**Background**

We make electric motors for machine builders, on our own lines and with our own tooling. Customers who drive belts, rotary tables and feed axes ask for an AC servo motor of 1 kW that stays steady on heavy loads. It is a middle-priced product: cost matters, but not ahead of accuracy and sealing. We plan 20,000 a year.

**Goals**

- 3.18 N m continuously at 3,000 rpm, 9.54 N m for 3 s, and 6,500 rpm for short, lightly loaded moves.
- Rotor inertia of at least 1.8 kg cm².
- Absolute position of 23 bits a turn. Turns are counted with the power off, from a battery in the cable.
- Bearing life of 15,000 h at 3,000 rpm, with 392 N across the middle of the shaft end and 150 N along it, either way.
- The encoder can be replaced without disturbing the power wiring.

**Constraints**

- Mounting: 80 mm square flange; spigot 70 h7, 3 high; four M6 bolts on a 90 mm circle, put in from behind.
- Shaft end: 19 h6, 35 long from the flange face; DIN 6885 keyway 6 wide and 25 long; M5 thread in the end.
- At most 130 mm behind the flange face, 55 mm from the axis to the top of any connector, and 3.2 kg.
- Drive: 220 V, with a bus of about 310 V; 5.7 A continuous, 17.7 A for 3 s; set for ten poles. Power and encoder cables plug in on the same side.
- IP67, with coolant splashes. Air up to 40 °C, on an anodised aluminium plate of 300 x 300 x 12 mm.
- Insulation to IEC 60034-1.
- Our toolroom keeps tools with no more than one sliding side core. Final assembly is by hand on one shift, at about five minutes a station.

The designer's answer:

## What the loads ask

Stations are in mm from the flange face, negative behind it.

- **Power:** 3.18 N m x 314 rad/s = 1,000 W.
- **Bearings:** they centre at -9.5 and -78.5, 69 apart. The 392 N acts at +17.5, so the front bearing takes 392 x 96/69 = 545 N and the rear one 392 x 27/69 = 153 N.
- **Shaft:** the bending moment under the front bearing is 392 x 27 = 10.6 N m, or 13.5 MPa at 20 diameter. The standard shaft end and the bearings set its size, not strength: 42CrMo4 endures over 300 in bending.

## Fitting everything into 117 mm

From the front come the oil seal, front bearing, stator, power connector, rear bearing, encoder and cover. The front bearing's boss reaches inside the coil ends, which saves length.

| Choice | Taken | Rejected | Why it loses |
|---|---|---|---|
| Body | housing cast with its flange | tube and separate flange | a fifth static joint to seal |
| Front bearing | 6004, 42 outside | 6204, 47 outside | inside the 50 bore of the coil ends, only 1.5 is left for a cast wall and its clearance |
| Fixed bearing | rear | front | its clamp screws would pierce the front wall, which has to stay sealed |
| Stator | whole rings | separate teeth | twelve joints would decide the roundness of a 0.35 running gap |
| Extra inertia | steel disc | longer core and magnets | to add as much, about 10 mm more stack would reach under the power connector's window |

## Getting the torque from 5.7 A

Ten poles go with twelve slots and one coil on each tooth. Each coil has 36 turns, and four in series make a phase. The winding gives 38 V between lines for each 1,000 rpm.

| Need | Current | Cold magnets | Magnets 80 K warmer |
|---|---|---|---|
| 3.18 N m | 5.7 A | √3 x 38 x 5.7/104.7 = 3.58 | about 3.26 |
| 9.54 N m | 17.7 A | 11.1, before saturation | about 10.1 |

The continuous rating leaves only 0.08 N m for iron loss, seal and bearings. At 6,500 rpm the back-EMF is 38 x 6.5 = 247 V, more than the 310/√2 = 219 V that the bus gives, so the drive has to weaken the field with an estimated 4 A. That leaves √(5.7² - 4²) = 4 A for torque.

The magnets sit in two rows 3° apart. That is half of the 6° cogging period of twelve slots and ten poles, so the rows oppose each other's cogging. At 6,500 rpm each 7.3 g magnet pulls outward with about 76 N; an aramid band wound wet with epoxy holds it at 76/(2 sin 18° x 14 x 0.15) = 59 MPa, against some 500.

Without a disc the rotor has about 1.7 kg cm². A steel disc of 47.5 x 10 adds 0.35, and its rear face serves as the second balancing plane.

## Holding the stator and leading out its heat

The winding makes 12 x 0.151 x 5.7² = 59 W cold, and more when warm. Filled epoxy carries the heat to the housing, which is shrunk onto the stack with 0.10 of interference. Warming the housing by 130 K opens it by about 0.21.

Tolerances spread the interference from 0.04 to 0.16. The tight end means an average hoop stress of 0.16/74.9 x 71,000 = 152 MPa, close to the casting's yield, and the thinnest walls, 1.7 at the rear of the stack, carry more than the average. At the loose end, 70 K of warming takes 0.06, and the stack then rests on the resin, which is keyed by four ribs in the housing's front wall. Neither end may stay so: the sheets' ±0.045 must narrow, and the thin walls' stress be computed.

## Keeping the shaft in place

The rear 6202 is clamped in the shield by a plate, and its inner ring lies between a shoulder and a circlip. The front 6004 floats in an O-ring that stops its outer ring from creeping. A wave washer pushes the shaft rearward with 115 N/mm x 1.4 = 160 N. A 150 N pull therefore leaves only about 10 N of preload, and should the washer be weaker, the clamp plate holds the bearing. A push puts 310 N on the rear bearing.

## Reading 23 bits

A reflective glass disc sits on a hub screwed to the shaft's rear end, with its track at radius 13 and a read gap of 1.5. Centring to 0.003 leaves 0.003/13 = 0.23 mrad, which a run against a master encoder measures and the board stores. A ring magnet behind the disc serves the turn counter, which runs on the cable's battery.

## Keeping water out

Shield and cover each have a 1.5 O-ring squeezed by a fifth. Each connector has a moulded gasket. An FKM lip seal runs on a 19.9 track, at 3.1 m/s at the rated speed. The outside threads are blind.

## Materials and processes at 20,000 a year

| Piece | Material | Process | What it asks of the shape |
|---|---|---|---|
| Housing, rear shield | aluminium A380 | die-cast with one side core, then machined | draft, stock on the seats, connector seats on one side |
| Encoder cover | A380 | die-cast, machined | a straight pull |
| Shaft | 42CrMo4 | turned, milled, ground | seats that step down to both ends |
| Stator and rotor sheets | M270-35A | stamped, phosphated | one outline each, 114 a motor |
| End plates | stainless steel 304 | stamped | the rotor sheet's bore and holes |
| Bearing plate | S235 | stamped, tapped, zinc plated | flat |
| Inertia disc | 11SMnPb30 | turned, drilled | bore and rim from one chucking |
| Encoder hub | stainless steel 303 | turned | all locating faces from one chucking |
| Insulators, encoder body | PBT-GF30, PPS-GF40 | injection moulded | a straight pull |
| Slot liners | PET | die-cut, creased | one sheet a slot |
| Connection and encoder boards | FR4 | etched | round, clear of the shaft |
| Gaskets | NBR | moulded | a narrow web |

Bearings, seals, magnets, glass disc, screws and connectors are bought. The power connector is rated at 15 A, and 20 A for 5 s.

## Wiring, assembly and service

Three phase leads drop through the housing's window and are soldered to the connection board from the open rear. The earth lead ends under its own screw on the housing, inside the gasket. The encoder's harness plugs into its board through a window in the shield.

1. Wind the stator, shrink the housing on and cast the resin, before any bearing or seal is near the heat.
2. Fit and solder the power connector.
3. Build the rotor with both bearings and the shield, and slide it in from the rear.
4. Press in the oil seal; fit and calibrate the encoder; plug in its harness and close the cover.

Four M3 screws open the cover. Encoder, shield and rotor come out without touching the power wiring. A new encoder needs calibrating again.

## Check against the brief

| Target | Verdict |
|---|---|
| 3.18 N m at 3,000 rpm | to be tested; margin 0.08 N m before losses; these must be summed, and the stack lengthened if they exceed it |
| 9.54 N m for 3 s | to be tested; about 10.1 before saturation, which must be computed |
| 6,500 rpm | to be tested; 247 V against 219 V, so it depends on field weakening |
| Inertia 1.8 kg cm² | met: 2.0 |
| 23 bits, turns counted | to be tested |
| Bearings 15,000 h | to be tested; the front one carries 0.56 x 545 + 1.9 x 160 = 609 N and, rated at 9,400 N, lasts 20,400 h; the rear one carries 0.56 x 153 + 1.54 x 310 = 563 N, and a 6202 rated at 8,060 N lasts (8,060/563)³ = 2,930 million turns, 16,300 h; one rated at 7,650 N would fall short at 13,900 h, so the order names at least 8,060 N; with 170 N from the wave washer instead of 160, the load is 578 N and the life only just 15,000 h, so the washer's force as fitted is still to be measured and capped in its order; grease life when hot is open until a grease is chosen |
| Encoder replacement | met: eight screws and a plug free it, none on the power side |
| Flange, spigot, shaft end | met: 80 square, 70 x 3, 90 circle, keyway 6 x 25, M5; missed: the 19 h6 runs only from station 4, just ahead of the spigot, to 35; the buyer must allow this, or the shoulder go and the oil seal run on 19 |
| 130 behind the flange; 55 to the connector top; 3.2 kg | met: 117; 48; 2.8 kg |
| Drive, ten poles, cables on one side | met: back-EMF 114 of 219 V at 3,000 rpm, both plugs on top; inductance to be measured and set in the drive |
| IP67, insulation | to be tested |
| 40 °C air on the plate | to be tested; estimated 116 °C in the winding and 113 °C at the encoder's controller; the drive trips when that reports 120 °C; a heat balance must confirm those 7 K |
| One side core a tool | met: housing and shield need one each, the rest none |
| Five minutes a station | to be timed; resin cures in batches |
| Middle price | not costed |

Weak spots still open:

- A bright mounting plate runs hotter than an anodised one, and may trip the drive, so the data sheet must ask for anodising.
- Nitrile seals are near their limit at the rear, and must change to FKM.
- Behind the power connector's rear screws only 0.5 of cast wall remains, so every motor gets an air leak test; the seat must rise to thicken it.
- An M6 cap head clears the corner recess by 0.3, less 0.25 of play in its hole, so the casting's tolerance there must be settled, and the bolt beside the encoder connector needs a ball-end key.
- The shaft's pulley shoulder is 0.45 high, so a pulley with a larger bore chamfer stops later, nearer the spigot; above 1.45 it touches, so a limit must be published.

design.py (build123d, millimetres) builds the pieces and their assembly, and ends with product, the parts list, where each made piece names the folder of its shop programs. Part 1 of 2:

FILE: design.py
"""AC servo motor: 1 kW, 220 V, 80 mm flange, ten poles, 23-bit absolute encoder, IP67.

The pieces are drawn along z, which is the shaft's axis and points to the shaft's end; y is up.
A station (Z_...) is measured from the flange face, and is negative behind it.
"""

from math import asin, cos, degrees, radians, sin, tan

from build123d import *


# ---- Flange and shaft end (IEC 60072 type; 70 h7 spigot, 19 h6 shaft, DIN 6885 keyway)
FRAME, FLANGE_T, FLANGE_R = 80, 8, 7
BOLT_CIRCLE, BOLT_HOLE, BOLT_SINK = 90, 6.5, 7.1
SPIGOT_D, SPIGOT_H = 70, 3
POCKET_ID, POCKET_OD, POCKET_RIB, POCKET_DEPTH, POCKET_R = 44.5, 60, 9.5, 3, 1
SHAFT_D, SHAFT_END, END_CHAMFER = 19, 35, 1
HUB_STOP, HUB_STOP_R = 4, 0.4  # the shoulder that keeps a pulley off spigot and seal
KEY_W, KEY_DEPTH, KEY_L = 6, 3.5, 25
END_THREAD, END_SINK = 5, 6.4
END_THREAD_L, HUB_SINK = 12, 5

# ---- Outline of the body
HOUSING_L, SHIELD_L, COVER_T = 72, 40.5, 4.5
RECESS, RECESS_ROOT, RECESS_LIP, RECESS_FLARE = 26.5, 6, 3.2, 1.5  # the head of an M6 screw passes
LIP_RELIEF = (92.2, 2)  # diameter and width of the cut that runs across the lips behind the flange
LUG_T = 8  # the lobes of the shield that its screws bear on
NOTCH_WALL, NOTCH_FLOOR, NOTCH_ROOT, NOTCH_LIP, NOTCH_RIDGE = 31.7, 17.2, 3.5, 3, 1.5
EAR_TOP, EAR_R = 33, 2
PRY_NOTCH, PRY_DEPTH, PRY_R, PRY_SIDE = (7, 2.2), 1.2, 2.2, 13  # a blade lifts the cover here, outside its O-ring
DRAFT, BORE_DRAFT, CORE_DRAFT, SHORT_DRAFT = 0.6, 0.55, 1.2, 3
STOCK = 0.5  # left on cast faces that are machined
LEAD_IN = 0.4

# ---- Connectors
POWER_AT, POWER_PAD = -62, 40.5  # station and height of the seat
POWER_BASE, POWER_R, POWER_SCREW_H = (28, 18, 3.5), 2.4, 2.5
POWER_SCREWS, POWER_SHELL, SHELL_WALL = (23.2, 13.2), (15, 12.4, 7.5), 0.9
POWER_DIVIDER, POWER_SLOT = 1.2, (10, 2.2, 1.6)  # the wall in front of the contacts, and the plug's keying slot before it
PAD_H, APRON_H, APRON_T, APRON_PLAY = 1, 0.8, 0.5, 0.15  # inside the connector's apron a raised pad keeps the four threads blind
ARCH_R, ARCH_BORE_R, ARCH_L = 4.7, 2.9, 3
SIGNAL_X, SIGNAL_PAD, SEAT_BLEND = -20.9, 38.7, 1.2
SIGNAL_BASE, SIGNAL_R, SIGNAL_SCREW_H = (21, 11.5, 2.6), 1.8, 1.3
SIGNAL_SCREWS, SIGNAL_SHELL, SIGNAL_BEAD = 16.6, (9.2, 6.8, 6.6), (0.4, 0.8)
PAN_HEAD, BUSH_D = (3.5, 1.3), 3  # JIS B 1111, M2; each screw bears on a brass bush in the receptacle
POWER_WINDOW, POWER_WINDOW_AT, POWER_WINDOW_R, POWER_WINDOW_DEPTH = (13.4, 5.2), (0, 3.4), 2.2, 4.4
SIGNAL_WINDOW, SIGNAL_WINDOW_AT, SIGNAL_WINDOW_R = (9.2, 5), (0.3, 0), 1.3  # the encoder's plug passes it
SIGNAL_LINING, POWER_LINING_L, LINING_T = (5.9, 3.5, 13), 2.8, 0.3  # each connector lines its window
POWER_PITCH, POWER_ROW, POWER_CONTACT_D, SIGNAL_PITCH = 3, 3.6, 1.5, 0.75
# Moulded gaskets of 50 Shore, squeezed by a fifth in closed grooves with about 1 N a millimetre
GASKET_T, GASKET_ROOM, GASKET_WEB, GASKET_EDGE, GASKET_PLAY = 1, 0.8, 1.2, 0.3, 0.2
POWER_GASKET, POWER_GASKET_AT, SIGNAL_GASKET, GASKET_R = (17.6, 15.4), (0, 0.25), (11.8, 7.6), 2.5
# Earth point on the housing's pad, in a hollow of the power connector
EARTH_AT, EARTH_BOSS, EARTH_ROOM, EARTH_WASHER = (3.3, -2.3), (6, 1.5), (13.4, 6.2, 5.2), (3.1, 5.6, 1)
LUG_SHEET, LUG_REACH, LUG_BARREL, EARTH_LANE = 0.8, 6.3, (2.4, 3), (4, 6)

# ---- Bearings and seals: bore, outside, width
SEAL, SEAL_GRIP, SEAL_TRACK = (20, 30, 4), 0.2, 19.9  # its rubber coat is that much over the bore; the bearing passes clear of its track
FRONT_BEARING, REAR_BEARING = (20, 42, 12), (15, 35, 11)  # 6004 and 6202
# The rear bearing, next to the encoder, is clamped and locates the shaft; the front one floats in an O-ring that stops it creeping.
SHAFT_CLIP, CLIP_MARGIN = (14.3, 1), 1.2  # groove and thickness, DIN 471
CLAMP_PLATE, CLAMP_CIRCLE, CLAMP_NIP, REAR_SEAT_GRIP = (30, 40, 13, 3), 45, 0.15, 0.01  # bore, across its flats, corner, thickness
WASHER_ROOM, WASHER_STRIP = 1.7, (4, 0.6)  # 115 N/mm over 1.4 preload both bearings with 160 N
CORD, GLAND_DEPTH, GLAND_W, GLAND_AT, REGISTER_H = 1.5, 1.2, 2, 0.8, 3.9  # O-rings, squeezed by a fifth
GLAND_LEAD, GLAND_ANGLE = 1.2, 20  # ISO 3601-2
FRONT_REGISTER, REAR_REGISTER, REGISTER_PLAY = 75.2, 71, 0.03

# ---- Stator: 12 slots, 36 turns a tooth, four coils a phase in star
# Between lines the winding has 1.2 ohm, and 38 V for each 1,000 rpm.
SLOTS, SHEET, SHEETS = 12, 0.35, 114  # the die counts sheets to a stack of 39.9 +-0.2
STACK = SHEET * SHEETS
STATOR_OD, STATOR_BORE, SHRINK_FIT, CLOCK_NOTCH = 75, 50, 0.1, (2, 0.8)
RIM_BAND = 0.045  # either way on the sheets' outside diameter
TOOTH_W, TIP_BACK, YOKE_FACE, SLOT_FLOOR_W, SLOT_MOUTH, SLOT_R = 6.4, 25.6, 33.7, 11, 2.2, 0.4
PEG_HOLE, PEG_CIRCLE, PEGS = 2, 70.4, 4
LINER_T, LINER_CUFF = 0.2, 2  # the liner stands so far out of each end: 2.2 of creepage from wire to iron
WIRE, WIRE_BEND, ROWS, COIL_BUILD = 0.855, 0.7, 9, 3.85  # over grade 2 enamel; the layers take 9, 8, 9, 7 and 3 turns
NEEDLE_LANE = 1.7  # left between two coils for a flat winding needle
BAR_H, BAR_WALL = LINER_CUFF + WIRE_BEND, 1
CHEEK_H, CHEEK_T, CHEEK_W, INSULATOR_OD, RING_T, POST_W, POST_H = 6.9, 0.8, (11, 4.2), 72.8, 0.8, 6, 4.5
PIN_D, PIN_L, PIN_SEAT, PIN_PLAY, PIN_RADIAL, PIN_SIDE = 1, 7.5, 3.3, 0.12, 35, 1.7
RING_BOARD, BOARD_NOTCH, NOTCH_R = (51, 73, 1.2), (11, 33.5), 1  # the leads pass the notch: its width, and its floor from the axis
PIN_HOLE, LEAD_D, LEAD_PAD_PITCH, LEAD_PAD_Y, LEAD_PIN_L = 1.3, 1.6, 4.8, 28.2, 5
RESIN_COVER, POCKET_COVER = 1.3, 0.4  # over the coil pins, and over the board where the leads lie
RATED_AMPS, COIL_OHMS = 5.7, 0.151

# ---- Rotor: two rows of ten magnets, staggered by half a cogging period
POLES, STAGGER = 10, 3
CORE_D, CORE_BORE, RIB_W, RIB_H, RIB_R = 41, 22, 1, 0.7, 0.25
CORE_KEY, CORE_KEYWAY = (3.9, 10.3), (4, 10.2)  # width, and distance from the axis
MAGNET_T, MAGNET_EDGE, MAGNET_L, BAND_T, BAND_W = 4, 3.6, 19.6, 0.15, 14
# A hole takes 0.2 g of balancing putty; five of them correct 10 g mm in each plane.
PLATE_D, PLATE_T, BALANCE_HOLE, BALANCE_CIRCLE = 47.5, 1, 4, 31
DISC_D, DISC_T, DISC_CHAMFER, DISC_HOLE_CIRCLE, DISC_HOLE_DEPTH = 47.5, 10, 0.5, 37, 7
COLLAR_D, SHOULDER_D, NECK_D, KNURL_GRIP, JOURNAL_GRIP = 25, 19, 13, 0.08, 0.01

# ---- Encoder
HUB_BORE, HUB_BORE_L, HUB_PLAY = 9, 7, 0.02
HUB_D, HUB_L, HUB_FLANGE_D, HUB_FLANGE_T = 12, 11, 18, 1.5
CODE_DISC, DISC_PLAY, TURN_MAGNET = (12, 32, 1), 0.1, (12, 16, 1.2)  # the play is the room for centring the track
READ_GAP, SENSOR_H, TRACK_R = 1.5, 0.9, 13
ENCODER_D, ENCODER_H, ENCODER_WALL, ENCODER_CIRCLE, PILOT_D, PILOT_H, PILOT_PLAY, SHAFT_HOLE = 54.4, 12, 2, 45, 18, 2, 0.25, 14
ENCODER_BOARD, BOARD_HOLE, SOCKET_AT = (10, 52, 1.6), 3.5, (-16, 3)
SOCKET, PLUG_W, PLUG_OUT, SIGNAL_WIRES, SIGNAL_WIRE_D = (9.4, 5.2, 3.2), 8, 2, 7, 0.7

# ---- Inside of the castings
FRONT_WALL, FRONT_BOSS_D, SEAL_SHOULDER, BORE_STOCK = 3.5, 48, (28, 0.8), 0.3
FRONT_RIB, FLANGE_RIM = (3, 5), (1.5, 1.2)  # the back of the flange is cored inside a rim
WEB_FRONT, WEB_BACK, REAR_BOSS_D, BOSS_D, REAR_RELIEF = 4.5, 8.5, 42, 7, (29, 2)
COVER_WALL, COVER_RECESS_D, HEAD_SEAT = 3, 64, (6, 3.1)

# ---- Screws
SHIELD_SCREW_AT, DOWEL_AT, LOBE_AT, EAR_AT = (-35.5, 21.3), (-36.5, -16.4), (-34, -20.5), (-27.1, 28.4)
CONNECTOR_THREAD, POWER_SCREW_L, SIGNAL_SCREW_L = 2, 5, 4
DOWEL_D, DOWEL_L, DOWEL_PLAY, REAM_RUN_ON = 2, 8, 0.05, 0.6  # m6 in H7
PITCH = {2: 0.4, 3: 0.5, 4: 0.7, 5: 0.8}
CLEARANCE = {2: 2.2, 3: 3.4, 4: 4.5}
CAP_HEAD = {3: (5.5, 2.5), 4: (7, 3)}  # ISO 4762: across the head, key
SHIELD_THREAD_L, COVER_THREAD_L, ENCODER_THREAD_L, HUB_THREAD_L, SIGNAL_THREAD_L, POWER_THREAD_L = 9.5, 7.5, 7.5, 9, 3.4, 3.1

# ---- Stations
Z_SEAL = SPIGOT_H - SEAL[2]
Z_WASHER_FLOOR = Z_SEAL - SEAL_SHOULDER[1]
Z_FRONT_BEARING = Z_WASHER_FLOOR - WASHER_ROOM
Z_FRONT_BOSS = Z_FRONT_BEARING - FRONT_BEARING[2]
Z_CREEP_RING = Z_FRONT_BEARING - FRONT_BEARING[2] / 2
Z_STACK = -17.5
Z_MIDDLE = Z_STACK - STACK / 2
Z_STACK_END = Z_STACK - STACK
Z_RING_BOARD = Z_STACK_END - CHEEK_H
Z_PIN_FOOT = Z_STACK_END - POST_H + PIN_SEAT
Z_RESIN = Z_PIN_FOOT - PIN_L - RESIN_COVER
Z_POCKET = Z_RING_BOARD - RING_BOARD[2] - POCKET_COVER
Z_DISC_END = Z_STACK_END - PLATE_T - DISC_T
Z_SHIELD = -HOUSING_L
Z_REAR_BEARING = Z_SHIELD - 1
Z_REAR_FLOOR = Z_REAR_BEARING - REAR_BEARING[2]
Z_ENCODER = -89
Z_ENCODER_BOARD = Z_ENCODER - ENCODER_H
Z_CODE_DISC = Z_ENCODER_BOARD + SENSOR_H + READ_GAP
Z_HUB = Z_ENCODER
Z_COVER = Z_SHIELD - SHIELD_L
Z_SIGNAL = Z_COVER + SIGNAL_BASE[1] / 2

STATOR_CLOCK = 180 / SLOTS  # a slot stands under the power connector
PARTING = Plane.XY.offset(STOCK)  # of all three castings
UP = (Align.CENTER, Align.CENTER, Align.MIN)
DOWN = (Align.CENTER, Align.CENTER, Align.MAX)


def slope(angle):
    return tan(radians(angle))


def turned(point, angle):
    x, y = point
    return x * cos(radians(angle)) - y * sin(radians(angle)), x * sin(radians(angle)) + y * cos(radians(angle))


def around(point, count):
    return [turned(point, 360 * k / count) for k in range(count)]


BOLT_HOLES = around(turned((BOLT_CIRCLE / 2, 0), 45), 4)
SHIELD_SCREWS = around(SHIELD_SCREW_AT, 4)
LOBES = around(LOBE_AT, 4)
COVER_SCREWS = [*LOBES[:3], EAR_AT]
ENCODER_SCREWS = around((0, ENCODER_CIRCLE / 2), 3)
CLAMP_SCREWS = around((0, -CLAMP_CIRCLE / 2), 3)
POWER_SCREW_PLACES = [(i * POWER_SCREWS[0] / 2, j * POWER_SCREWS[1] / 2) for i in (-1, 1) for j in (-1, 1)]
SIGNAL_SCREW_PLACES = [(i * SIGNAL_SCREWS / 2, 0) for i in (-1, 1)]
POWER_CONTACTS = [((k - 1.5) * POWER_PITCH, POWER_ROW) for k in range(4)]
SIGNAL_CONTACTS = [((k - 3) * SIGNAL_PITCH, SIGNAL_PITCH * (-1) ** k) for k in range(SIGNAL_WIRES)]
BALANCE_HOLES = around((BALANCE_CIRCLE / 2, 0), POLES)
DISC_HOLES = around((DISC_HOLE_CIRCLE / 2, 0), POLES)
LEAD_PADS = [((k - 1) * LEAD_PAD_PITCH, LEAD_PAD_Y) for k in range(3)]
POWER_SEAT = Plane((0, POWER_PAD, POWER_AT), x_dir=(1, 0, 0), z_dir=(0, 1, 0))
SIGNAL_SEAT = Plane((SIGNAL_X, SIGNAL_PAD, Z_SIGNAL - Z_SHIELD), x_dir=(1, 0, 0), z_dir=(0, 1, 0))  # on the shield


# ======== Shared sketches and features

def half_section(points):
    """The face that a round piece or a turned cut is revolved from; points are (radius, z)."""
    with BuildSketch(Plane.XZ) as section:
        with BuildLine():
            Polyline(*points, close=True)
        make_face()
    return section.sketch


def drill_depth(d, thread_l):
    return thread_l + 2 * PITCH[d]


def tapped_hole(d, thread_l):
    """A blind thread going down from z = 0, with its tap drill's run-on and point."""
    core, depth = (d - PITCH[d]) / 2, drill_depth(d, thread_l)
    with BuildPart() as hole:
        revolve(half_section([(0, 0), (d / 2, 0), (d / 2, -thread_l), (core, -thread_l), (core, -depth), (0, -depth - core * slope(20))]), Axis.Z)
    return hole.part


def drilled_hole(d, depth):
    """A blind hole going down from z = 0, with the drill's point."""
    with BuildPart() as hole:
        revolve(half_section([(0, 0), (d / 2, 0), (d / 2, -depth), (0, -depth - d / 2 * slope(20))]), Axis.Z)
    return hole.part


def reamed_hole(d, depth):
    """A blind hole for a dowel, going down from z = 0."""
    core, end = DOWEL_D / 2 - 0.1, -depth - REAM_RUN_ON
    with BuildPart() as hole:
        revolve(half_section([(0, 0), (d / 2, 0), (d / 2, -depth), (core, -depth), (core, end), (0, end - core * slope(20))]), Axis.Z)
    return hole.part


def from_behind(places, z):
    return [Location((x, y, z), (180, 0, 0)) for x, y in places]


def nearest(sketch, points):
    return [sketch.vertices().sort_by_distance((x, y, 0))[0] for x, y in points]


def body_outline(station):
    """The square with four recessed corners, at the height of that station; the draft narrows it toward the rear."""
    half, less = FRAME / 2, -station * slope(DRAFT)
    lip = RECESS - (half - RECESS) * slope(RECESS_FLARE)
    corner = [(half, lip), (RECESS, RECESS), (lip, half)]
    with BuildSketch() as outline:
        Polygon(*[turned(p, 90 * k) for k in range(4) for p in corner], align=None)
        offset(amount=-less, kind=Kind.INTERSECTION)
        fillet(nearest(outline, around(corner[1], 4)), RECESS_ROOT + less)
        fillet(nearest(outline, around(corner[0], 4) + around(corner[2], 4)), RECESS_LIP - less)
    return outline.sketch


def notched_outline(station):
    """Behind the shield's lugs one lobe of each corner is cut back, to clear a screw."""
    base, less = body_outline(station), (Z_SHIELD - station) * slope(DRAFT)
    wall, floor = less - NOTCH_WALL, NOTCH_FLOOR - less
    with BuildSketch() as outline:
        add(base)
        with PolarLocations(0, 4):
            with Locations((wall, floor)):
                Rectangle(FRAME / 4, FRAME / 4, align=(Align.MAX, Align.MIN), mode=Mode.SUBTRACT)
        fillet(nearest(outline, around((wall, RECESS), 4)), NOTCH_RIDGE - less)
        fillet(nearest(outline, around((wall, floor), 4)), NOTCH_ROOT + less)
        fillet(nearest(outline, around((-FRAME / 2, floor), 4)), NOTCH_LIP - less)
    return outline.sketch


def register_profile(bore):
    """A spigot that rises from z = 0 into that bore; most of the O-ring's groove lies past the bore's lead-in."""
    r, groove, end = (bore - REGISTER_PLAY) / 2, bore / 2 - GLAND_DEPTH, GLAND_AT + GLAND_W
    return [(r - LEAD_IN, REGISTER_H), (r, REGISTER_H - LEAD_IN), (r, end), (groove, end), (groove, GLAND_AT), (r, GLAND_AT), (r, 0)]


# ======== Housing; origin on the flange face

HOUSING_BORE = [
    (FRONT_REGISTER / 2 + GLAND_LEAD * slope(GLAND_ANGLE), Z_SHIELD), (FRONT_REGISTER / 2, Z_SHIELD + GLAND_LEAD), (FRONT_REGISTER / 2, Z_STACK_END - 2),
    ((STATOR_OD - SHRINK_FIT) / 2, Z_STACK_END - 1), ((STATOR_OD - SHRINK_FIT) / 2, Z_STACK)]
FRONT_SEAT = [
    (FRONT_BEARING[1] / 2 + LEAD_IN, Z_FRONT_BOSS), (FRONT_BEARING[1] / 2, Z_FRONT_BOSS + LEAD_IN), (FRONT_BEARING[1] / 2, Z_WASHER_FLOOR),
    (SEAL_SHOULDER[0] / 2, Z_WASHER_FLOOR), (SEAL_SHOULDER[0] / 2, Z_SEAL)]
SEAL_SEAT = [(SEAL[1] / 2 + STOCK, SPIGOT_H), (SEAL[1] / 2, SPIGOT_H - STOCK), (SEAL[1] / 2, Z_SEAL), (SEAL_SHOULDER[0] / 2, Z_SEAL)]
FLANGE_FACE = [(SPIGOT_D / 2 - STOCK, SPIGOT_H), (SPIGOT_D / 2, SPIGOT_H - STOCK), (SPIGOT_D / 2, 0)]
EARTH_LANE_AT = (EARTH_AT[0] - LUG_REACH, POWER_WINDOW_AT[1] - 1.8)  # a bay of the window, for the lug's lead
PAD_INSET = APRON_T + APRON_PLAY
POWER_PAD_AT, POWER_PAD_SIZE, POWER_PAD_R = (0, PAD_INSET / 2), (POWER_BASE[0] - 2 * PAD_INSET, POWER_BASE[1] - PAD_INSET), POWER_R - PAD_INSET


def cast_bore(z):
    """The radius that the die's core leaves at that station."""
    return FRONT_REGISTER / 2 - BORE_STOCK - (z - Z_SHIELD + STOCK) * slope(BORE_DRAFT)


def housing_casting():
    """The housing as it leaves the die, with stock on all that is machined."""
    outline, back = body_outline(STOCK), Z_SHIELD - STOCK
    mouth, floor = cast_bore(back), cast_bore(-FRONT_WALL - 1)
    boss, seat = FRONT_BOSS_D / 2, FRONT_BEARING[1] / 2 - BORE_STOCK
    room = half_section([
        (0, back), (mouth, back), (floor, -FRONT_WALL - 1), (floor - 1, -FRONT_WALL), (boss + 1.7, -FRONT_WALL), (boss + 0.7, -FRONT_WALL - 1), (boss, Z_FRONT_BOSS),
        (seat, Z_FRONT_BOSS), (seat - 0.7, Z_WASHER_FLOOR - STOCK), (SEAL_SHOULDER[0] / 2 - STOCK, Z_WASHER_FLOOR - STOCK), (SEAL_SHOULDER[0] / 2 - 0.8, STOCK), (0, STOCK)])
    with BuildPart() as pockets:
        with BuildSketch(Plane.XY.offset(SPIGOT_H + STOCK)) as arcs:
            Circle(POCKET_OD / 2)
            Circle(POCKET_ID / 2, mode=Mode.SUBTRACT)
            for angle in (45, -45):
                Rectangle(FRAME, POCKET_RIB, rotation=angle, mode=Mode.SUBTRACT)
            fillet(arcs.vertices(), POCKET_R)
        extrude(amount=-POCKET_DEPTH - STOCK, taper=5)
        fillet(pockets.edges().group_by(Axis.Z)[0], POCKET_R / 2)
    with BuildPart() as ribs:
        with BuildSketch(Plane.XY.offset(-FRONT_WALL + 0.5)):
            with PolarLocations((boss + floor) / 2, 4):
                Rectangle(floor - boss + 2, FRONT_RIB[0])
        extrude(amount=-FRONT_RIB[1], taper=SHORT_DRAFT)
    with BuildPart() as casting:
        with BuildSketch(PARTING):
            RectangleRounded(*[FRAME + 2 * STOCK * slope(DRAFT)] * 2, FLANGE_R)
        extrude(amount=-FLANGE_T - STOCK, taper=DRAFT)
        with BuildSketch(Plane.XY.offset(-FLANGE_T)):
            RectangleRounded(*[FRAME - 2 * FLANGE_RIM[0]] * 2, FLANGE_R - FLANGE_RIM[0])
        extrude(amount=FLANGE_RIM[1], taper=2 * SHORT_DRAFT, mode=Mode.SUBTRACT)
        with BuildSketch(PARTING):
            add(outline)
        extrude(amount=back - STOCK, taper=DRAFT)
        Cone(SPIGOT_D / 2 + STOCK, SPIGOT_D / 2 + 0.3, SPIGOT_H + STOCK, align=UP)
        with BuildSketch(POWER_SEAT.offset(-2 * PAD_H)):
            with Locations(POWER_PAD_AT):
                RectangleRounded(POWER_PAD_SIZE[0] + 2 * STOCK, POWER_PAD_SIZE[1] + 2 * STOCK, POWER_PAD_R + STOCK)
        extrude(amount=2 * PAD_H + STOCK, taper=SHORT_DRAFT)
        with Locations(POWER_SEAT):
            with Locations(EARTH_AT):
                Cone(EARTH_BOSS[0] / 2 + STOCK, EARTH_BOSS[0] / 2 + 0.3, EARTH_BOSS[1] + STOCK, align=UP)
        add(pockets.part, mode=Mode.SUBTRACT)
        revolve(room, Axis.Z, mode=Mode.SUBTRACT)
        add(ribs.part)
        with Locations((0, 0, STOCK)):
            Cone(SEAL_SHOULDER[0] / 2 - 0.8, SEAL_SHOULDER[0] / 2 - STOCK, SPIGOT_H, align=UP, mode=Mode.SUBTRACT)
        with Locations(*[(x, y, STOCK) for x, y in BOLT_HOLES]):
            Cone(BOLT_HOLE / 2 - 0.3, BOLT_HOLE / 2 - 0.8, FLANGE_T + STOCK, align=DOWN, mode=Mode.SUBTRACT)
    return casting.part


def make_housing():
    casting, thread, dowel_hole = housing_casting(), tapped_hole(4, SHIELD_THREAD_L), reamed_hole(DOWEL_D + DOWEL_PLAY, DOWEL_L / 2 + 1)
    power_thread = tapped_hole(CONNECTOR_THREAD, POWER_THREAD_L)
    with BuildPart() as housing:
        add(casting)
        revolve(half_section([(0, SPIGOT_H), *FLANGE_FACE, (FRAME, 0), (FRAME, 2 * SPIGOT_H), (0, 2 * SPIGOT_H)]), Axis.Z, mode=Mode.SUBTRACT)
        split(bisect_by=Plane.XY.offset(Z_SHIELD))
        revolve(half_section([(0, Z_SHIELD), *HOUSING_BORE, (FRONT_BOSS_D / 2 + 1, Z_STACK), *FRONT_SEAT, *SEAL_SEAT[-2::-1], (0, SPIGOT_H)]), Axis.Z, mode=Mode.SUBTRACT)
        with Locations((0, 0, Z_CREEP_RING)):
            Cylinder(FRONT_BEARING[1] / 2 + GLAND_DEPTH, GLAND_W, mode=Mode.SUBTRACT)
        with BuildSketch(Plane.XY.offset(-FLANGE_T)):
            Circle(FRAME)
            Circle(LIP_RELIEF[0] / 2, mode=Mode.SUBTRACT)
        extrude(amount=-LIP_RELIEF[1], mode=Mode.SUBTRACT)
        chamfer(housing.faces().filter_by(Plane.XY).filter_by_position(Axis.Z, -0.01, 0.01).sort_by(SortBy.AREA)[-1].outer_wire().edges(), LEAD_IN)
        with Locations(*BOLT_HOLES):
            CounterSinkHole(BOLT_HOLE / 2, BOLT_SINK / 2, FLANGE_T + 1, 90)
        with Locations(*from_behind(SHIELD_SCREWS, Z_SHIELD)):
            add(thread, mode=Mode.SUBTRACT)
        with Locations(*from_behind([DOWEL_AT], Z_SHIELD)):
            add(dowel_hole, mode=Mode.SUBTRACT)
        split(bisect_by=POWER_SEAT, keep=Keep.BOTTOM)
        with Locations(POWER_SEAT):
            with Locations(EARTH_AT):
                Cylinder(EARTH_BOSS[0] / 2, EARTH_BOSS[1], align=UP)
                Cylinder(3 / 2, 2 * POWER_WINDOW_DEPTH, mode=Mode.SUBTRACT)  # M3, through
        with BuildSketch(POWER_SEAT):
            with Locations(POWER_PAD_AT):
                Rectangle(POWER_PAD_SIZE[0] + 2, POWER_PAD_SIZE[1] + 2)
                RectangleRounded(*POWER_PAD_SIZE, POWER_PAD_R, mode=Mode.SUBTRACT)
        extrude(amount=-PAD_H, mode=Mode.SUBTRACT)
        with BuildSketch(POWER_SEAT):
            with Locations(POWER_WINDOW_AT):
                RectangleRounded(*POWER_WINDOW, POWER_WINDOW_R)
            with Locations(EARTH_LANE_AT):
                SlotOverall(*EARTH_LANE[::-1], rotation=90)
        extrude(amount=-POWER_WINDOW_DEPTH, mode=Mode.SUBTRACT)
        with Locations(POWER_SEAT):
            with Locations(*POWER_SCREW_PLACES):
                add(power_thread, mode=Mode.SUBTRACT)
    return housing.part


# ======== Rear shield; origin on the face that meets the housing

SHIELD_FLOOR, SHIELD_CLAMP_FACE = Z_REAR_FLOOR - Z_SHIELD, Z_REAR_BEARING - CLAMP_NIP - Z_SHIELD
SHIELD_ENCODER_FACE = Z_ENCODER - Z_SHIELD
REAR_SEAT_R, CLAMP_FACE_R = (REAR_BEARING[1] - REAR_SEAT_GRIP) / 2, (CLAMP_CIRCLE + BOSS_D) / 2 + 2  # 35 M7
REAR_SEAT = [
    (REAR_SEAT_R + LEAD_IN, SHIELD_CLAMP_FACE), (REAR_SEAT_R, SHIELD_CLAMP_FACE - LEAD_IN), (REAR_SEAT_R, SHIELD_FLOOR),
    (PILOT_D / 2, SHIELD_FLOOR), (PILOT_D / 2, SHIELD_ENCODER_FACE)]
WINDING_ROOM_R = FRONT_REGISTER / 2 - 3
PRY_FACE = FRAME / 2 + Z_COVER * slope(DRAFT) - PRY_NOTCH[1]
PRY_NOTCHES = [(PRY_FACE + PRY_NOTCH[0] / 2, PRY_SIDE), (-PRY_SIDE, -PRY_FACE - PRY_NOTCH[0] / 2)]
COVER_SEAT = [(REAR_REGISTER / 2 + GLAND_LEAD * slope(GLAND_ANGLE), -SHIELD_L), (REAR_REGISTER / 2, -SHIELD_L + GLAND_LEAD), (REAR_REGISTER / 2, -SHIELD_L + REGISTER_H + STOCK)]
SIGNAL_PAD_AT, SIGNAL_PAD_SIZE = (-2, 2), (SIGNAL_BASE[0] + 4.6, SIGNAL_BASE[1] + 4.6)  # it runs out to the side and the rear
SEAT_FOOT = 22.5  # the connector's seat grows out of the notch's wall at this height; a side core forms what lies above
SEAT_SIDE = NOTCH_WALL - SHIELD_L * slope(DRAFT) - 0.05
SEAT_DRAFT = 1


def encoder_room():
    """What the shield's rear core takes out."""
    back, face, boss, mouth = -SHIELD_L - STOCK, SHIELD_ENCODER_FACE - STOCK, REAR_BOSS_D / 2, REAR_REGISTER / 2 - BORE_STOCK
    floor = mouth + (back + WEB_BACK) * slope(CORE_DRAFT)
    with BuildPart() as room:
        revolve(half_section([
            (0, back), (mouth, back), (floor, -WEB_BACK - 1), (floor - 1, -WEB_BACK), (boss + 1.5, -WEB_BACK), (boss + 0.5, -WEB_BACK - 1), (boss, face), (0, face)]), Axis.Z)
    return room.part


def seat_blend():
    """The cove between the connector's seat and the corner's recess; it runs out where the seat rounds off."""
    foot, reach, corner = Z_SIGNAL + SIGNAL_BASE[1] / 2 - Z_SHIELD - 0.1, SIGNAL_BASE[1] / 2 + 2 * SEAT_BLEND, -SEAT_SIDE - SIGNAL_X + SIGNAL_R + 0.6
    outline = body_outline(foot + Z_SHIELD - 2 * SEAT_BLEND)
    with BuildPart() as cove:
        with BuildSketch(Plane.XY.offset(foot)):
            add(outline)
        extrude(amount=3 * SEAT_BLEND)
        with Locations((0, 0, foot)):
            Box(2 * FRAME, 2 * FRAME, 1, align=DOWN)
        fillet(cove.faces().filter_by(Plane.XY).sort_by(Axis.Z)[1].inner_wires()[0].edges(), SEAT_BLEND)
        with BuildSketch(SIGNAL_SEAT):
            Polygon((0, 0), (corner + 0.1, 0), (corner + 0.1, -SIGNAL_BASE[1] / 2), (corner + 2 * SEAT_BLEND, -reach), (0, -reach), align=None)
        extrude(amount=SEAT_FOOT - SIGNAL_PAD, mode=Mode.INTERSECT)
    return cove.part


def shield_casting():
    """The shield as it leaves the die, with stock on all that is machined."""
    lugs, barrel, back = body_outline(Z_SHIELD + STOCK), notched_outline(Z_SHIELD + STOCK), -SHIELD_L - STOCK
    top, face, rear_core, cove = REGISTER_H + STOCK, SHIELD_ENCODER_FACE - STOCK, encoder_room(), seat_blend()
    inner, boss, seat, hole = WINDING_ROOM_R, REAR_BOSS_D / 2, REAR_SEAT_R - BORE_STOCK, PILOT_D / 2 - BORE_STOCK
    clamp, relief, floor = SHIELD_CLAMP_FACE + STOCK, REAR_RELIEF[0] / 2, SHIELD_FLOOR - REAR_RELIEF[1]
    winding_room = half_section([
        (0, top), (inner, top), (inner - 0.5, 1 - WEB_FRONT), (inner - 1.5, -WEB_FRONT), (boss + 1.3, -WEB_FRONT), (boss + 0.3, 1 - WEB_FRONT), (boss, clamp), (seat, clamp),
        (seat - 0.6, SHIELD_FLOOR + STOCK), (relief, SHIELD_FLOOR + STOCK), (relief - 0.3, floor), (hole, floor), (hole - 0.3, face), (0, face)])
    with BuildPart() as casting:
        with BuildSketch(PARTING):
            add(barrel)
        extrude(amount=back - STOCK, taper=DRAFT)
        with BuildSketch(PARTING):
            add(lugs)
        extrude(amount=-LUG_T - STOCK, taper=DRAFT)
        Cone(FRONT_REGISTER / 2 + STOCK, FRONT_REGISTER / 2 + 0.3, top, align=UP)
        with BuildSketch(SIGNAL_SEAT.offset(SEAT_FOOT - SIGNAL_PAD)) as seat_plan:
            with Locations((-SEAT_SIDE - SIGNAL_X, -SIGNAL_BASE[1] / 2 - 0.2)):
                Rectangle(SIGNAL_BASE[0], SIGNAL_BASE[1] + 3, align=Align.MIN)
            fillet(seat_plan.vertices().group_by(Axis.Y)[0], SIGNAL_R + 0.6)
        extrude(amount=SIGNAL_PAD + STOCK - SEAT_FOOT, taper=SEAT_DRAFT)
        add(cove)
        split(bisect_by=Plane.XY.offset(back))
        revolve(winding_room, Axis.Z, mode=Mode.SUBTRACT)
        add(rear_core, mode=Mode.SUBTRACT)
        with BuildSketch(Plane.XY.offset(-WEB_BACK)):
            with Locations(*ENCODER_SCREWS):
                Circle(BOSS_D / 2 + STOCK)
            with Locations(*CLAMP_SCREWS):
                Circle(HEAD_SEAT[0] / 2 + 1.7)
        extrude(amount=face + WEB_BACK, taper=SHORT_DRAFT)
        with Locations(*[(x, y, -WEB_FRONT) for x, y in CLAMP_SCREWS]):
            Cone(BOSS_D / 2 + 0.3, BOSS_D / 2, WEB_FRONT + clamp, align=UP)
        with BuildSketch(Plane.XY.offset(STOCK)):
            with Locations(*around((LOBE_AT[0] - 1, LOBE_AT[1] - 0.5), 4)):
                Circle(2.6)
        extrude(amount=-20, taper=2, mode=Mode.SUBTRACT)
        with BuildSketch(SIGNAL_SEAT.offset(STOCK)):
            with Locations(SIGNAL_WINDOW_AT):
                RectangleRounded(*SIGNAL_WINDOW, SIGNAL_WINDOW_R)
        extrude(amount=-17, taper=2, mode=Mode.SUBTRACT)
    return casting.part


def make_shield():
    casting, top, dowel_hole = shield_casting(), REGISTER_H + 1, reamed_hole(DOWEL_D, DOWEL_L / 2)
    cover_thread, encoder_thread = tapped_hole(3, COVER_THREAD_L), tapped_hole(3, ENCODER_THREAD_L)
    signal_thread = tapped_hole(CONNECTOR_THREAD, SIGNAL_THREAD_L)
    with BuildPart() as shield:
        add(casting)
        split(bisect_by=Plane.XY.offset(-SHIELD_L))
        revolve(half_section([
            (0, top), (FRAME, top), (FRAME, 0), *register_profile(FRONT_REGISTER)[::-1], (WINDING_ROOM_R + LEAD_IN, REGISTER_H),
            (WINDING_ROOM_R - LEAD_IN, REGISTER_H - 2 * LEAD_IN), (CLAMP_FACE_R, SHIELD_CLAMP_FACE), *REAR_SEAT,
            (ENCODER_D / 2 + 1, SHIELD_ENCODER_FACE), (ENCODER_D / 2 + 1, COVER_SEAT[-1][1]), *COVER_SEAT[::-1], (0, -SHIELD_L)]), Axis.Z, mode=Mode.SUBTRACT)
        with Locations(*SHIELD_SCREWS):
            Cylinder(CLEARANCE[4] / 2, LUG_T, align=DOWN, mode=Mode.SUBTRACT)
        with Locations(DOWEL_AT):
            add(dowel_hole, mode=Mode.SUBTRACT)
        with Locations(*from_behind(CLAMP_SCREWS, SHIELD_ENCODER_FACE)):
            CounterBoreHole(CLEARANCE[3] / 2, HEAD_SEAT[0] / 2, HEAD_SEAT[1], -SHIELD_ENCODER_FACE)
        with BuildSketch(Plane.XY.offset(-SHIELD_L)):
            with Locations(*PRY_NOTCHES):
                RectangleRounded(PRY_NOTCH[0], PRY_NOTCH[0], PRY_R)
        extrude(amount=PRY_DEPTH, mode=Mode.SUBTRACT)
        with Locations(*from_behind(ENCODER_SCREWS, SHIELD_ENCODER_FACE)):
            add(encoder_thread, mode=Mode.SUBTRACT)
        with Locations(*from_behind(COVER_SCREWS, -SHIELD_L)):
            add(cover_thread, mode=Mode.SUBTRACT)
        with BuildSketch(SIGNAL_SEAT):
            with Locations(SIGNAL_PAD_AT):
                RectangleRounded(*SIGNAL_PAD_SIZE, POWER_R)
        extrude(amount=1, mode=Mode.SUBTRACT)
        with Locations(SIGNAL_SEAT):
            with Locations(*SIGNAL_SCREW_PLACES):
                add(signal_thread, mode=Mode.SUBTRACT)
    return shield.part


# ======== Encoder cover; origin on the face that meets the shield

def cover_casting():
    """The cover as it leaves the die, with stock on its joint face and spigot."""
    barrel, top = notched_outline(Z_COVER + STOCK), REGISTER_H + STOCK
    with BuildPart() as casting:
        with BuildSketch(PARTING):
            add(barrel)
        extrude(amount=-COVER_T - STOCK, taper=2)
        with BuildSketch(PARTING):
            with Locations((-SEAT_SIDE + 0.1, EAR_TOP)):
                RectangleRounded(12, EAR_TOP - SEAT_FOOT + 3, EAR_R, align=(Align.MIN, Align.MAX))
        extrude(amount=-COVER_T - STOCK, taper=2)
        Cone(REAR_REGISTER / 2 + STOCK, REAR_REGISTER / 2 + 0.3, top, align=UP)
        with Locations((0, 0, top)):
            Cone(COVER_RECESS_D / 2 - 0.5, COVER_RECESS_D / 2, top + COVER_T - COVER_WALL, align=DOWN, mode=Mode.SUBTRACT)
        fillet(casting.edges().filter_by_position(Axis.Z, COVER_WALL - COVER_T - 0.01, COVER_WALL - COVER_T + 0.01), 1)
    return casting.part


def make_cover():
    casting, top = cover_casting(), REGISTER_H + 1
    with BuildPart() as cover:
        add(casting)
        revolve(half_section([(0, top), (FRAME, top), (FRAME, 0), *register_profile(REAR_REGISTER)[::-1], (0, REGISTER_H)]), Axis.Z, mode=Mode.SUBTRACT)
        with Locations(*from_behind(COVER_SCREWS, -COVER_T)):
            CounterBoreHole(CLEARANCE[3] / 2, HEAD_SEAT[0] / 2, HEAD_SEAT[1], COVER_T)
    return cover.part


# ======== Shaft; origin at the flange face

FRONT_JOURNAL, REAR_JOURNAL = FRONT_BEARING[0] + JOURNAL_GRIP, REAR_BEARING[0] + JOURNAL_GRIP
CORE_SEAT = CORE_BORE + KNURL_GRIP
Z_COLLAR_END = Z_STACK + PLATE_T
Z_SHAFT_END = Z_HUB - HUB_BORE_L + 0.5
Z_TRACK_END = Z_FRONT_BEARING + 1.5
SHAFT_CLIP_GROOVE = SHAFT_CLIP[1] + 0.1
Z_JOURNAL_END = Z_REAR_FLOOR - SHAFT_CLIP_GROOVE - CLIP_MARGIN
HUB_PILOT = HUB_BORE - HUB_PLAY


def shaft_front(stock=0):
    """From the shaft's end to the collar; stock is left for the grinder."""
    end, track, journal = SHAFT_D / 2 + stock, SEAL_TRACK / 2 + stock, FRONT_JOURNAL / 2 + stock
    return [(SHAFT_D / 2 - END_CHAMFER, SHAFT_END), (end, SHAFT_END - END_CHAMFER - stock), (end, HUB_STOP), (track, HUB_STOP), (track, Z_TRACK_END),
            (journal, Z_TRACK_END - STOCK), (journal, Z_FRONT_BOSS), (COLLAR_D / 2, Z_FRONT_BOSS)]


def shaft_rear(stock=0):
    """From the encoder's pilot to the collar."""
    pilot, journal = HUB_PILOT / 2 + stock, REAR_JOURNAL / 2 + stock
    return [(HUB_PILOT / 2 - LEAD_IN, Z_SHAFT_END), (pilot, Z_SHAFT_END + LEAD_IN + stock), (pilot, Z_HUB), (NECK_D / 2, Z_HUB), (NECK_D / 2, Z_JOURNAL_END),
            (REAR_JOURNAL / 2 - LEAD_IN, Z_JOURNAL_END), (journal, Z_JOURNAL_END + LEAD_IN + stock), (journal, Z_REAR_BEARING), (SHOULDER_D / 2, Z_REAR_BEARING),
            (SHOULDER_D / 2, Z_DISC_END - 1), (CORE_SEAT / 2 - STOCK, Z_DISC_END - 1), (CORE_SEAT / 2, Z_DISC_END), (CORE_SEAT / 2, Z_COLLAR_END), (COLLAR_D / 2, Z_COLLAR_END)]


def make_shaft():
    end_thread, hub_thread = tapped_hole(END_THREAD, END_THREAD_L), tapped_hole(4, HUB_THREAD_L)
    with BuildPart() as shaft:
        revolve(half_section([(0, SHAFT_END), *shaft_front(), *shaft_rear()[::-1], (0, Z_SHAFT_END)]), Axis.Z)
        fillet(shaft.edges().filter_by(GeomType.CIRCLE).filter_by_position(Axis.Z, HUB_STOP - 0.01, HUB_STOP + 0.01).sort_by(SortBy.RADIUS)[0], HUB_STOP_R)
        with BuildSketch(Plane.XY.offset(Z_REAR_FLOOR)):
            Circle(COLLAR_D / 2)
            Circle(SHAFT_CLIP[0] / 2, mode=Mode.SUBTRACT)
        extrude(amount=-SHAFT_CLIP_GROOVE, mode=Mode.SUBTRACT)
        with Locations((-CORE_KEYWAY[1], 0, Z_FRONT_BOSS)):
            Box(COLLAR_D / 2, CORE_KEYWAY[0], Z_FRONT_BOSS - Z_REAR_BEARING, align=(Align.MAX, Align.CENTER, Align.MAX), mode=Mode.SUBTRACT)
        with BuildSketch(Plane.YZ.offset(KEY_DEPTH - SHAFT_D / 2)):
            with Locations((0, SHAFT_END)):
                SlotOverall(2 * KEY_L, KEY_W, rotation=90)
        extrude(amount=-KEY_DEPTH, mode=Mode.SUBTRACT)
        with Locations((0, 0, SHAFT_END)):
            add(end_thread, mode=Mode.SUBTRACT)
            Cone(0, END_SINK / 2, END_SINK / 2, align=DOWN, mode=Mode.SUBTRACT)
        with Locations(*from_behind([(0, 0)], Z_SHAFT_END)):
            add(hub_thread, mode=Mode.SUBTRACT)
            Cone(0, HUB_SINK / 2, HUB_SINK / 2, align=DOWN, mode=Mode.SUBTRACT)
    return shaft.part


def make_bearing_plate():
    # Three screws through the shield draw it onto the rear bearing's outer ring
    bore, flats, corner, thickness = CLAMP_PLATE
    with BuildPart() as plate:
        with BuildSketch() as outline:
            RegularPolygon(flats / 2, 3, major_radius=False, rotation=-90)
            fillet(outline.vertices(), corner)
            Circle(bore / 2, mode=Mode.SUBTRACT)
            with Locations(*CLAMP_SCREWS):
                Circle(3 / 2, mode=Mode.SUBTRACT)  # M3
        extrude(amount=thickness)
    return plate.part


# ======== Stator

WINDOW_IN, WINDOW_OUT, WINDOW_SIDE = TIP_BACK + LINER_T, YOKE_FACE - LINER_T, TOOTH_W / 2 + LINER_T


def slot_corners():
    """The slot that follows the tooth on +x, from one side of its mouth round to the other."""
    middle = 180 / SLOTS
    mouth = lambda u: (u, u * slope(middle) - SLOT_MOUTH / 2 / cos(radians(middle)))
    half = [mouth(TIP_BACK - 3), mouth(TIP_BACK), (TIP_BACK, TOOTH_W / 2), (YOKE_FACE, TOOTH_W / 2), (YOKE_FACE, SLOT_FLOOR_W / 2)]
    return half + [turned((u, -v), 2 * middle) for u, v in half[::-1]]


def slot_outline():
    with BuildSketch() as slot:
        Polygon(*slot_corners(), align=None)
        fillet(nearest(slot, slot_corners()[1:-1]), SLOT_R)
    return slot.sketch


CLOCK_NOTCH_AT = 360 / SLOTS  # behind a tooth; the key of the tool that shrinks the stator in runs in it


def make_stator_lamination():
    slot = slot_outline()
    with BuildPart() as lamination:
        with BuildSketch():
            Circle(STATOR_OD / 2)
            Circle(STATOR_BORE / 2, mode=Mode.SUBTRACT)
            with PolarLocations(0, SLOTS):
                add(slot, mode=Mode.SUBTRACT)
            with PolarLocations(PEG_CIRCLE / 2, PEGS):
                Circle(PEG_HOLE / 2, mode=Mode.SUBTRACT)
            with PolarLocations(STATOR_OD / 2, 1, CLOCK_NOTCH_AT):
                RectangleRounded(2 * CLOCK_NOTCH[1], CLOCK_NOTCH[0], SLOT_R, mode=Mode.SUBTRACT)
        extrude(amount=SHEET)
    return lamination.part


POST_OUT = INSULATOR_OD / 2 - 0.15


def inner_cheek(less):
    """The plan of the cheek at a tooth's tip; its wings stand back for the liners."""
    with BuildSketch() as plan:
        Rectangle(TIP_BACK - less, CHEEK_W[0] - 2 * less, align=(Align.MIN, Align.CENTER))
        Rectangle(WINDOW_IN - less, TOOTH_W - 2 * (SLOT_R + less), align=(Align.MIN, Align.CENTER))
        Circle(WINDOW_IN - CHEEK_T + less, mode=Mode.SUBTRACT)
    return plan.sketch


def make_insulator():
    """Origin on the stack's end face; one tooth lies on +x. The liners' cuffs nest between its bars, cheeks and ring."""
    foot, crown = inner_cheek(0), inner_cheek(CHEEK_H * slope(0.5))
    with BuildPart() as tooth:
        loft([foot.face(), Pos(Z=CHEEK_H) * crown.face()], ruled=True)
        with BuildSketch(Plane.YZ.offset(TIP_BACK - CHEEK_T / 2)) as bar:
            Rectangle(TOOTH_W, BAR_H, align=(Align.CENTER, Align.MIN))
            fillet(bar.vertices().group_by(Axis.Y)[-1], WIRE_BEND)
        extrude(amount=YOKE_FACE - TIP_BACK + CHEEK_T)
        with BuildSketch():
            with Locations((WINDOW_OUT, 0)):
                Rectangle(CHEEK_T + 0.1, CHEEK_W[1], align=(Align.MIN, Align.CENTER))
        extrude(amount=CHEEK_H, taper=0.5)
        with BuildSketch():
            with Locations((YOKE_FACE, 0)):
                Rectangle(POST_OUT - YOKE_FACE, POST_W, align=(Align.MIN, Align.CENTER))
        extrude(amount=POST_H, taper=0.5)
        with BuildSketch():
            with Locations(((WINDOW_IN + WINDOW_OUT) / 2, 0)):
                RectangleRounded(WINDOW_OUT - WINDOW_IN - BAR_WALL, TOOTH_W - 2 * BAR_WALL, STOCK)
        extrude(amount=BAR_H - BAR_WALL, taper=1, mode=Mode.SUBTRACT)
        with Locations((PIN_RADIAL, PIN_SIDE, POST_H), (PIN_RADIAL, -PIN_SIDE, POST_H)):
            Cylinder((PIN_D + PIN_PLAY) / 2, PIN_SEAT, align=DOWN, mode=Mode.SUBTRACT)
    with BuildPart() as insulator:
        with BuildSketch():
            Circle(INSULATOR_OD / 2)
            RegularPolygon(YOKE_FACE, SLOTS, major_radius=False, rotation=180 / SLOTS, mode=Mode.SUBTRACT)
        extrude(amount=RING_T)
        with PolarLocations(0, SLOTS):
            add(tooth.part)
        with PolarLocations(PEG_CIRCLE / 2, PEGS):
            Cone(PEG_HOLE / 2 - 0.15, PEG_HOLE / 2 - 0.05, 1.8, align=DOWN)
    return insulator.part


LINER_L, LIP_END = STACK + 2 * LINER_CUFF, STATOR_BORE / 2 + 0.1


def lined_slot():
    """What the liner leaves of the slot."""
    slot = slot_outline()
    with BuildSketch() as room:
        add(slot)
        offset(amount=-LINER_T)
    return room.sketch


def make_slot_liner():
    """One sheet lines the whole slot that follows the tooth on +x and turns down into its mouth; its own spring holds it until the coils are wound."""
    slot, room = slot_outline(), lined_slot()
    with BuildPart() as liner:
        with BuildSketch():
            add(slot)
            add(room, mode=Mode.SUBTRACT)
            Rectangle(2 * LIP_END, STATOR_BORE, rotation=180 / SLOTS, mode=Mode.SUBTRACT)
        extrude(amount=LINER_L / 2, both=True)
    return liner.part


FULL_BUILD_AT = (WINDOW_SIDE + COIL_BUILD + NEEDLE_LANE / 2 / cos(radians(180 / SLOTS))) / slope(180 / SLOTS)
FULL_BUILD_TO = YOKE_FACE - LINER_T / cos(radians(180 / SLOTS)) - (WINDOW_SIDE + COIL_BUILD - SLOT_FLOOR_W / 2) * slope(180 / SLOTS)


def coil_build(u):
    """The coil thickens with the slot, from three layers at the tip to five; the upper layers stand back from the slot's floor."""
    return COIL_BUILD - max(FULL_BUILD_AT - u, 0) * slope(180 / SLOTS) - max(u - FULL_BUILD_TO, 0) / slope(180 / SLOTS)


def round_the_tooth(grown, mode=Mode.ADD):
    """The outline of a turn that lies so far off the insulation."""
    return RectangleRounded(2 * (WINDOW_SIDE + grown), STACK + 2 * (BAR_H + grown), WIRE_BEND + grown, mode=mode)


TAIL_H, TAIL_SIDE = POST_H + WIRE / 2 + 0.2, PIN_SIDE + (PIN_D + WIRE) / 2


def make_coil():
    """36 turns round the tooth on +x; both ends lie against their pins."""
    row_w, dip = (WINDOW_OUT - WINDOW_IN) / ROWS, WIRE / 4
    places = [(WINDOW_IN + row_w * (k + f), low) for k in range(ROWS) for f, low in ((0, dip), (0.3, 0), (0.7, 0))]
    crests = [(u, WINDOW_SIDE + coil_build(u) - low) for u, low in places]
    foot = [(WINDOW_IN, WINDOW_SIDE + dip), (WINDOW_IN + dip, WINDOW_SIDE), (WINDOW_OUT - dip, WINDOW_SIDE), (WINDOW_OUT, WINDOW_SIDE + dip)]
    with BuildSketch(Plane.YZ) as turn:
        round_the_tooth(0)
    with BuildPart() as coil:
        with BuildSketch():
            Polygon(*foot, (WINDOW_OUT, WINDOW_SIDE + coil_build(WINDOW_OUT) - dip), *crests[::-1], align=None)
        sweep(path=turn.sketch.wire())
        with BuildSketch(Plane.YZ.offset(WINDOW_OUT - WIRE)):
            with Locations(*[(side * TAIL_SIDE, -STACK / 2 - TAIL_H) for side in (-1, 1)]):
                Circle(WIRE / 2)
        extrude(amount=PIN_RADIAL + PIN_D / 2 - WINDOW_OUT + WIRE)
    return coil.part

def make_resin():
    """Cast under vacuum once the stator is in the housing; it fills the slots, covers board and coil pins, and leads the heat to the housing."""
    board, liner, room = ring_board_outline(), make_slot_liner(), lined_slot()
    with BuildPart() as tooth_room:
        for u in (WINDOW_IN, FULL_BUILD_AT, FULL_BUILD_TO, WINDOW_OUT):
            with BuildSketch(Plane.YZ.offset(u)):
                round_the_tooth(coil_build(u) + 0.02)
        loft(ruled=True)
        with Locations((WINDOW_IN, 0, 0)):
            Box(2, CHEEK_W[0] + 0.04, STACK + 2 * CHEEK_H, align=(Align.MAX, Align.CENTER, Align.CENTER))
        with Locations((WINDOW_OUT, 0, 0)):
            Box(POST_OUT - WINDOW_OUT, TOOTH_W, STACK + 2 * TAIL_H + WIRE + 0.04, align=(Align.MIN, Align.CENTER, Align.CENTER))
            Box(CHEEK_T + 0.1, CHEEK_W[1], STACK + 2 * CHEEK_H, align=(Align.MIN, Align.CENTER, Align.CENTER))
    seat, end, top = (STATOR_OD - SHRINK_FIT) / 2, STACK / 2, Z_RESIN - Z_MIDDLE
    floor, corner, half = -FRONT_WALL - 0.05 - Z_MIDDLE, cast_bore(-FRONT_WALL - 1), BOARD_NOTCH[0] / 2
    with BuildPart() as resin:
        revolve(half_section([
            (LIP_END, floor - 1), (LIP_END + 1, floor), (corner - 1, floor), (corner, floor - 1), (cast_bore(Z_STACK), end), (seat, end),
            *[(r, z - Z_MIDDLE) for r, z in HOUSING_BORE[-2:1:-1]], (FRONT_REGISTER / 2, top), (LIP_END, top)]), Axis.Z)
        with BuildSketch():
            Circle(FRAME / 2)
            with PolarLocations(0, SLOTS, STATOR_CLOCK):
                add(room, mode=Mode.SUBTRACT)
        extrude(amount=end + RING_T, both=True, mode=Mode.SUBTRACT)
        with PolarLocations(0, SLOTS, STATOR_CLOCK):
            add(liner, mode=Mode.SUBTRACT)
            add(tooth_room.part, mode=Mode.SUBTRACT)
        with Locations((0, 0, floor + 1)):
            for angle in (0, 90):
                Box(FRAME, FRONT_RIB[0] + 0.1, FRONT_RIB[1] + 0.6, rotation=(0, 0, angle), align=DOWN, mode=Mode.SUBTRACT)
        with BuildSketch(Plane.XY.offset(Z_RING_BOARD - Z_MIDDLE)):
            add(board)
        extrude(amount=-RING_BOARD[2], mode=Mode.SUBTRACT)
        with Locations(*[(x, y, Z_PIN_FOOT - Z_MIDDLE) for x, y in COIL_PINS]):
            Cylinder(PIN_D / 2, PIN_L, align=DOWN, mode=Mode.SUBTRACT)
        with Locations(*[(x, y, Z_RING_BOARD - Z_MIDDLE) for x, y in LEAD_PADS]):
            Cylinder(PIN_D / 2, LEAD_PIN_L, align=DOWN, mode=Mode.SUBTRACT)
        # A plug through the window leaves a way for the leads, down to the three lead pins.
        with Locations((0, BOARD_NOTCH[1] + POCKET_COVER, Z_RING_BOARD + POCKET_COVER - Z_MIDDLE)):
            Box(2 * half, FRAME / 4, FRAME / 4, align=(Align.CENTER, Align.MIN, Align.MAX), mode=Mode.SUBTRACT)
        with BuildSketch(Plane.XY.offset(Z_POCKET - Z_MIDDLE)):
            with Locations((0, LEAD_PAD_Y)):
                SlotCenterToCenter(2 * LEAD_PAD_PITCH, 2 * LEAD_D + PIN_D)
                Rectangle(2 * half, FRAME / 4, align=(Align.CENTER, Align.MIN))
        extrude(amount=-FRAME / 4, mode=Mode.SUBTRACT)
    return resin.part


def coil_pin(tooth, side):
    """Where a pin stands; the teeth are counted anticlockwise from the one just left of the top."""
    return turned((PIN_RADIAL, side * PIN_SIDE), 90 + STATOR_CLOCK + 360 * tooth / SLOTS)


COIL_PINS = [coil_pin(tooth, side) for tooth in range(SLOTS) for side in (1, -1)]


def ring_board_outline():
    with BuildSketch() as outline:
        Circle(RING_BOARD[1] / 2)
        Circle(RING_BOARD[0] / 2, mode=Mode.SUBTRACT)
        with Locations((0, BOARD_NOTCH[1])):
            RectangleRounded(BOARD_NOTCH[0], FRAME / 4, NOTCH_R, align=(Align.CENTER, Align.MIN), mode=Mode.SUBTRACT)
    return outline.sketch


def make_connection_board():
    outline = ring_board_outline()
    with BuildPart() as board:
        with BuildSketch():
            add(outline)
            with Locations(*COIL_PINS, *LEAD_PADS):
                Circle(PIN_HOLE / 2, mode=Mode.SUBTRACT)
        extrude(amount=RING_BOARD[2])
    return board.part


# ======== Rotor

def keyed_bore():
    """The bore with the tab that runs in the shaft's long groove, and the holes for balancing putty."""
    with BuildSketch() as holes:
        Circle(CORE_BORE / 2)
        with Locations((-CORE_KEY[1], 0)):
            Rectangle(CORE_BORE / 4, CORE_KEY[0], align=(Align.MAX, Align.CENTER), mode=Mode.SUBTRACT)
        with Locations(*BALANCE_HOLES):
            Circle(BALANCE_HOLE / 2)
    return holes.sketch


def make_rotor_lamination():
    """The poles stand half the stagger off the tab; the rear pack is turned over."""
    holes = keyed_bore()
    with BuildPart() as lamination:
        with BuildSketch():
            Circle(CORE_D / 2)
            with PolarLocations(CORE_D / 2, POLES, 180 / POLES - STAGGER / 2):
                RectangleRounded(2 * RIB_H, RIB_W, RIB_R)
            add(holes, mode=Mode.SUBTRACT)
        extrude(amount=SHEET)
    return lamination.part


def make_end_plate():
    holes = keyed_bore()
    with BuildPart() as plate:
        with BuildSketch():
            Circle(PLATE_D / 2)
            add(holes, mode=Mode.SUBTRACT)
        extrude(amount=PLATE_T)
    return plate.part


def make_inertia_disc():
    """Origin on its rear face, which is the second balancing plane."""
    putty_hole = drilled_hole(BALANCE_HOLE, DISC_HOLE_DEPTH)
    with BuildPart() as disc:
        with BuildSketch():
            Circle(DISC_D / 2)
            Circle(CORE_BORE / 2, mode=Mode.SUBTRACT)
        extrude(amount=DISC_T)
        chamfer(disc.edges().filter_by(GeomType.CIRCLE), DISC_CHAMFER)
        with Locations(*from_behind(DISC_HOLES, 0)):
            add(putty_hole, mode=Mode.SUBTRACT)
    return disc.part


MAGNET_HALF_ANGLE = 180 / POLES - degrees(asin((RIB_W + 0.1) / CORE_D))
MAGNET_CORNER = turned((CORE_D / 2 + MAGNET_EDGE, 0), MAGNET_HALF_ANGLE)
CROWN = CORE_D / 2 + MAGNET_T
CROWN_R = (MAGNET_CORNER[1] ** 2 + (CROWN - MAGNET_CORNER[0]) ** 2) / (2 * (CROWN - MAGNET_CORNER[0]))


def make_magnet():
    (u, v), (foot_u, foot_v) = MAGNET_CORNER, turned((CORE_D / 2, 0), MAGNET_HALF_ANGLE)
    with BuildPart() as magnet:
        with BuildSketch():
            with BuildLine():
                ThreePointArc((u, v), (CROWN, 0), (u, -v))
                Line((u, -v), (foot_u, -foot_v))
                ThreePointArc((foot_u, -foot_v), (CORE_D / 2, 0), (foot_u, foot_v))
                Line((foot_u, foot_v), (u, v))
            make_face()
        extrude(amount=MAGNET_L / 2, both=True)
    return magnet.part


def make_magnet_band():
    with BuildSketch() as crowns:
        RegularPolygon(CROWN - CROWN_R, POLES)
        offset(amount=CROWN_R)
    with BuildPart() as band:
        with BuildSketch():
            add(crowns.sketch)
            offset(amount=BAND_T)
            add(crowns.sketch, mode=Mode.SUBTRACT)
        extrude(amount=BAND_W / 2, both=True)
    return band.part


# ======== Encoder

HUB_DISC_FACE = Z_CODE_DISC + CODE_DISC[2] - Z_HUB
DISC_PILOT = (CODE_DISC[0] - DISC_PLAY) / 2
HUB_OUTSIDE = [
    (HUB_D / 2 - 0.2, 0), (HUB_D / 2, -0.2), (HUB_D / 2, HUB_DISC_FACE + HUB_FLANGE_T), (HUB_FLANGE_D / 2, HUB_DISC_FACE + HUB_FLANGE_T),
    (HUB_FLANGE_D / 2, HUB_DISC_FACE), (DISC_PILOT, HUB_DISC_FACE), (DISC_PILOT, 0.3 - HUB_L), (DISC_PILOT - 0.3, -HUB_L)]
HUB_INSIDE = [(HUB_BORE / 2 + 0.3, 0), (HUB_BORE / 2, -0.3), (HUB_BORE / 2, -HUB_BORE_L), (CLEARANCE[4] / 2, -HUB_BORE_L), (CLEARANCE[4] / 2, -HUB_L)]


def make_encoder_hub():
    """Origin on the face that its screw clamps against the shaft's shoulder: 2.5 N m put 110 MPa on it, and don't move the disc."""
    with BuildPart() as hub:
        revolve(half_section([*HUB_OUTSIDE, *HUB_INSIDE[::-1]]), Axis.Z)
    return hub.part
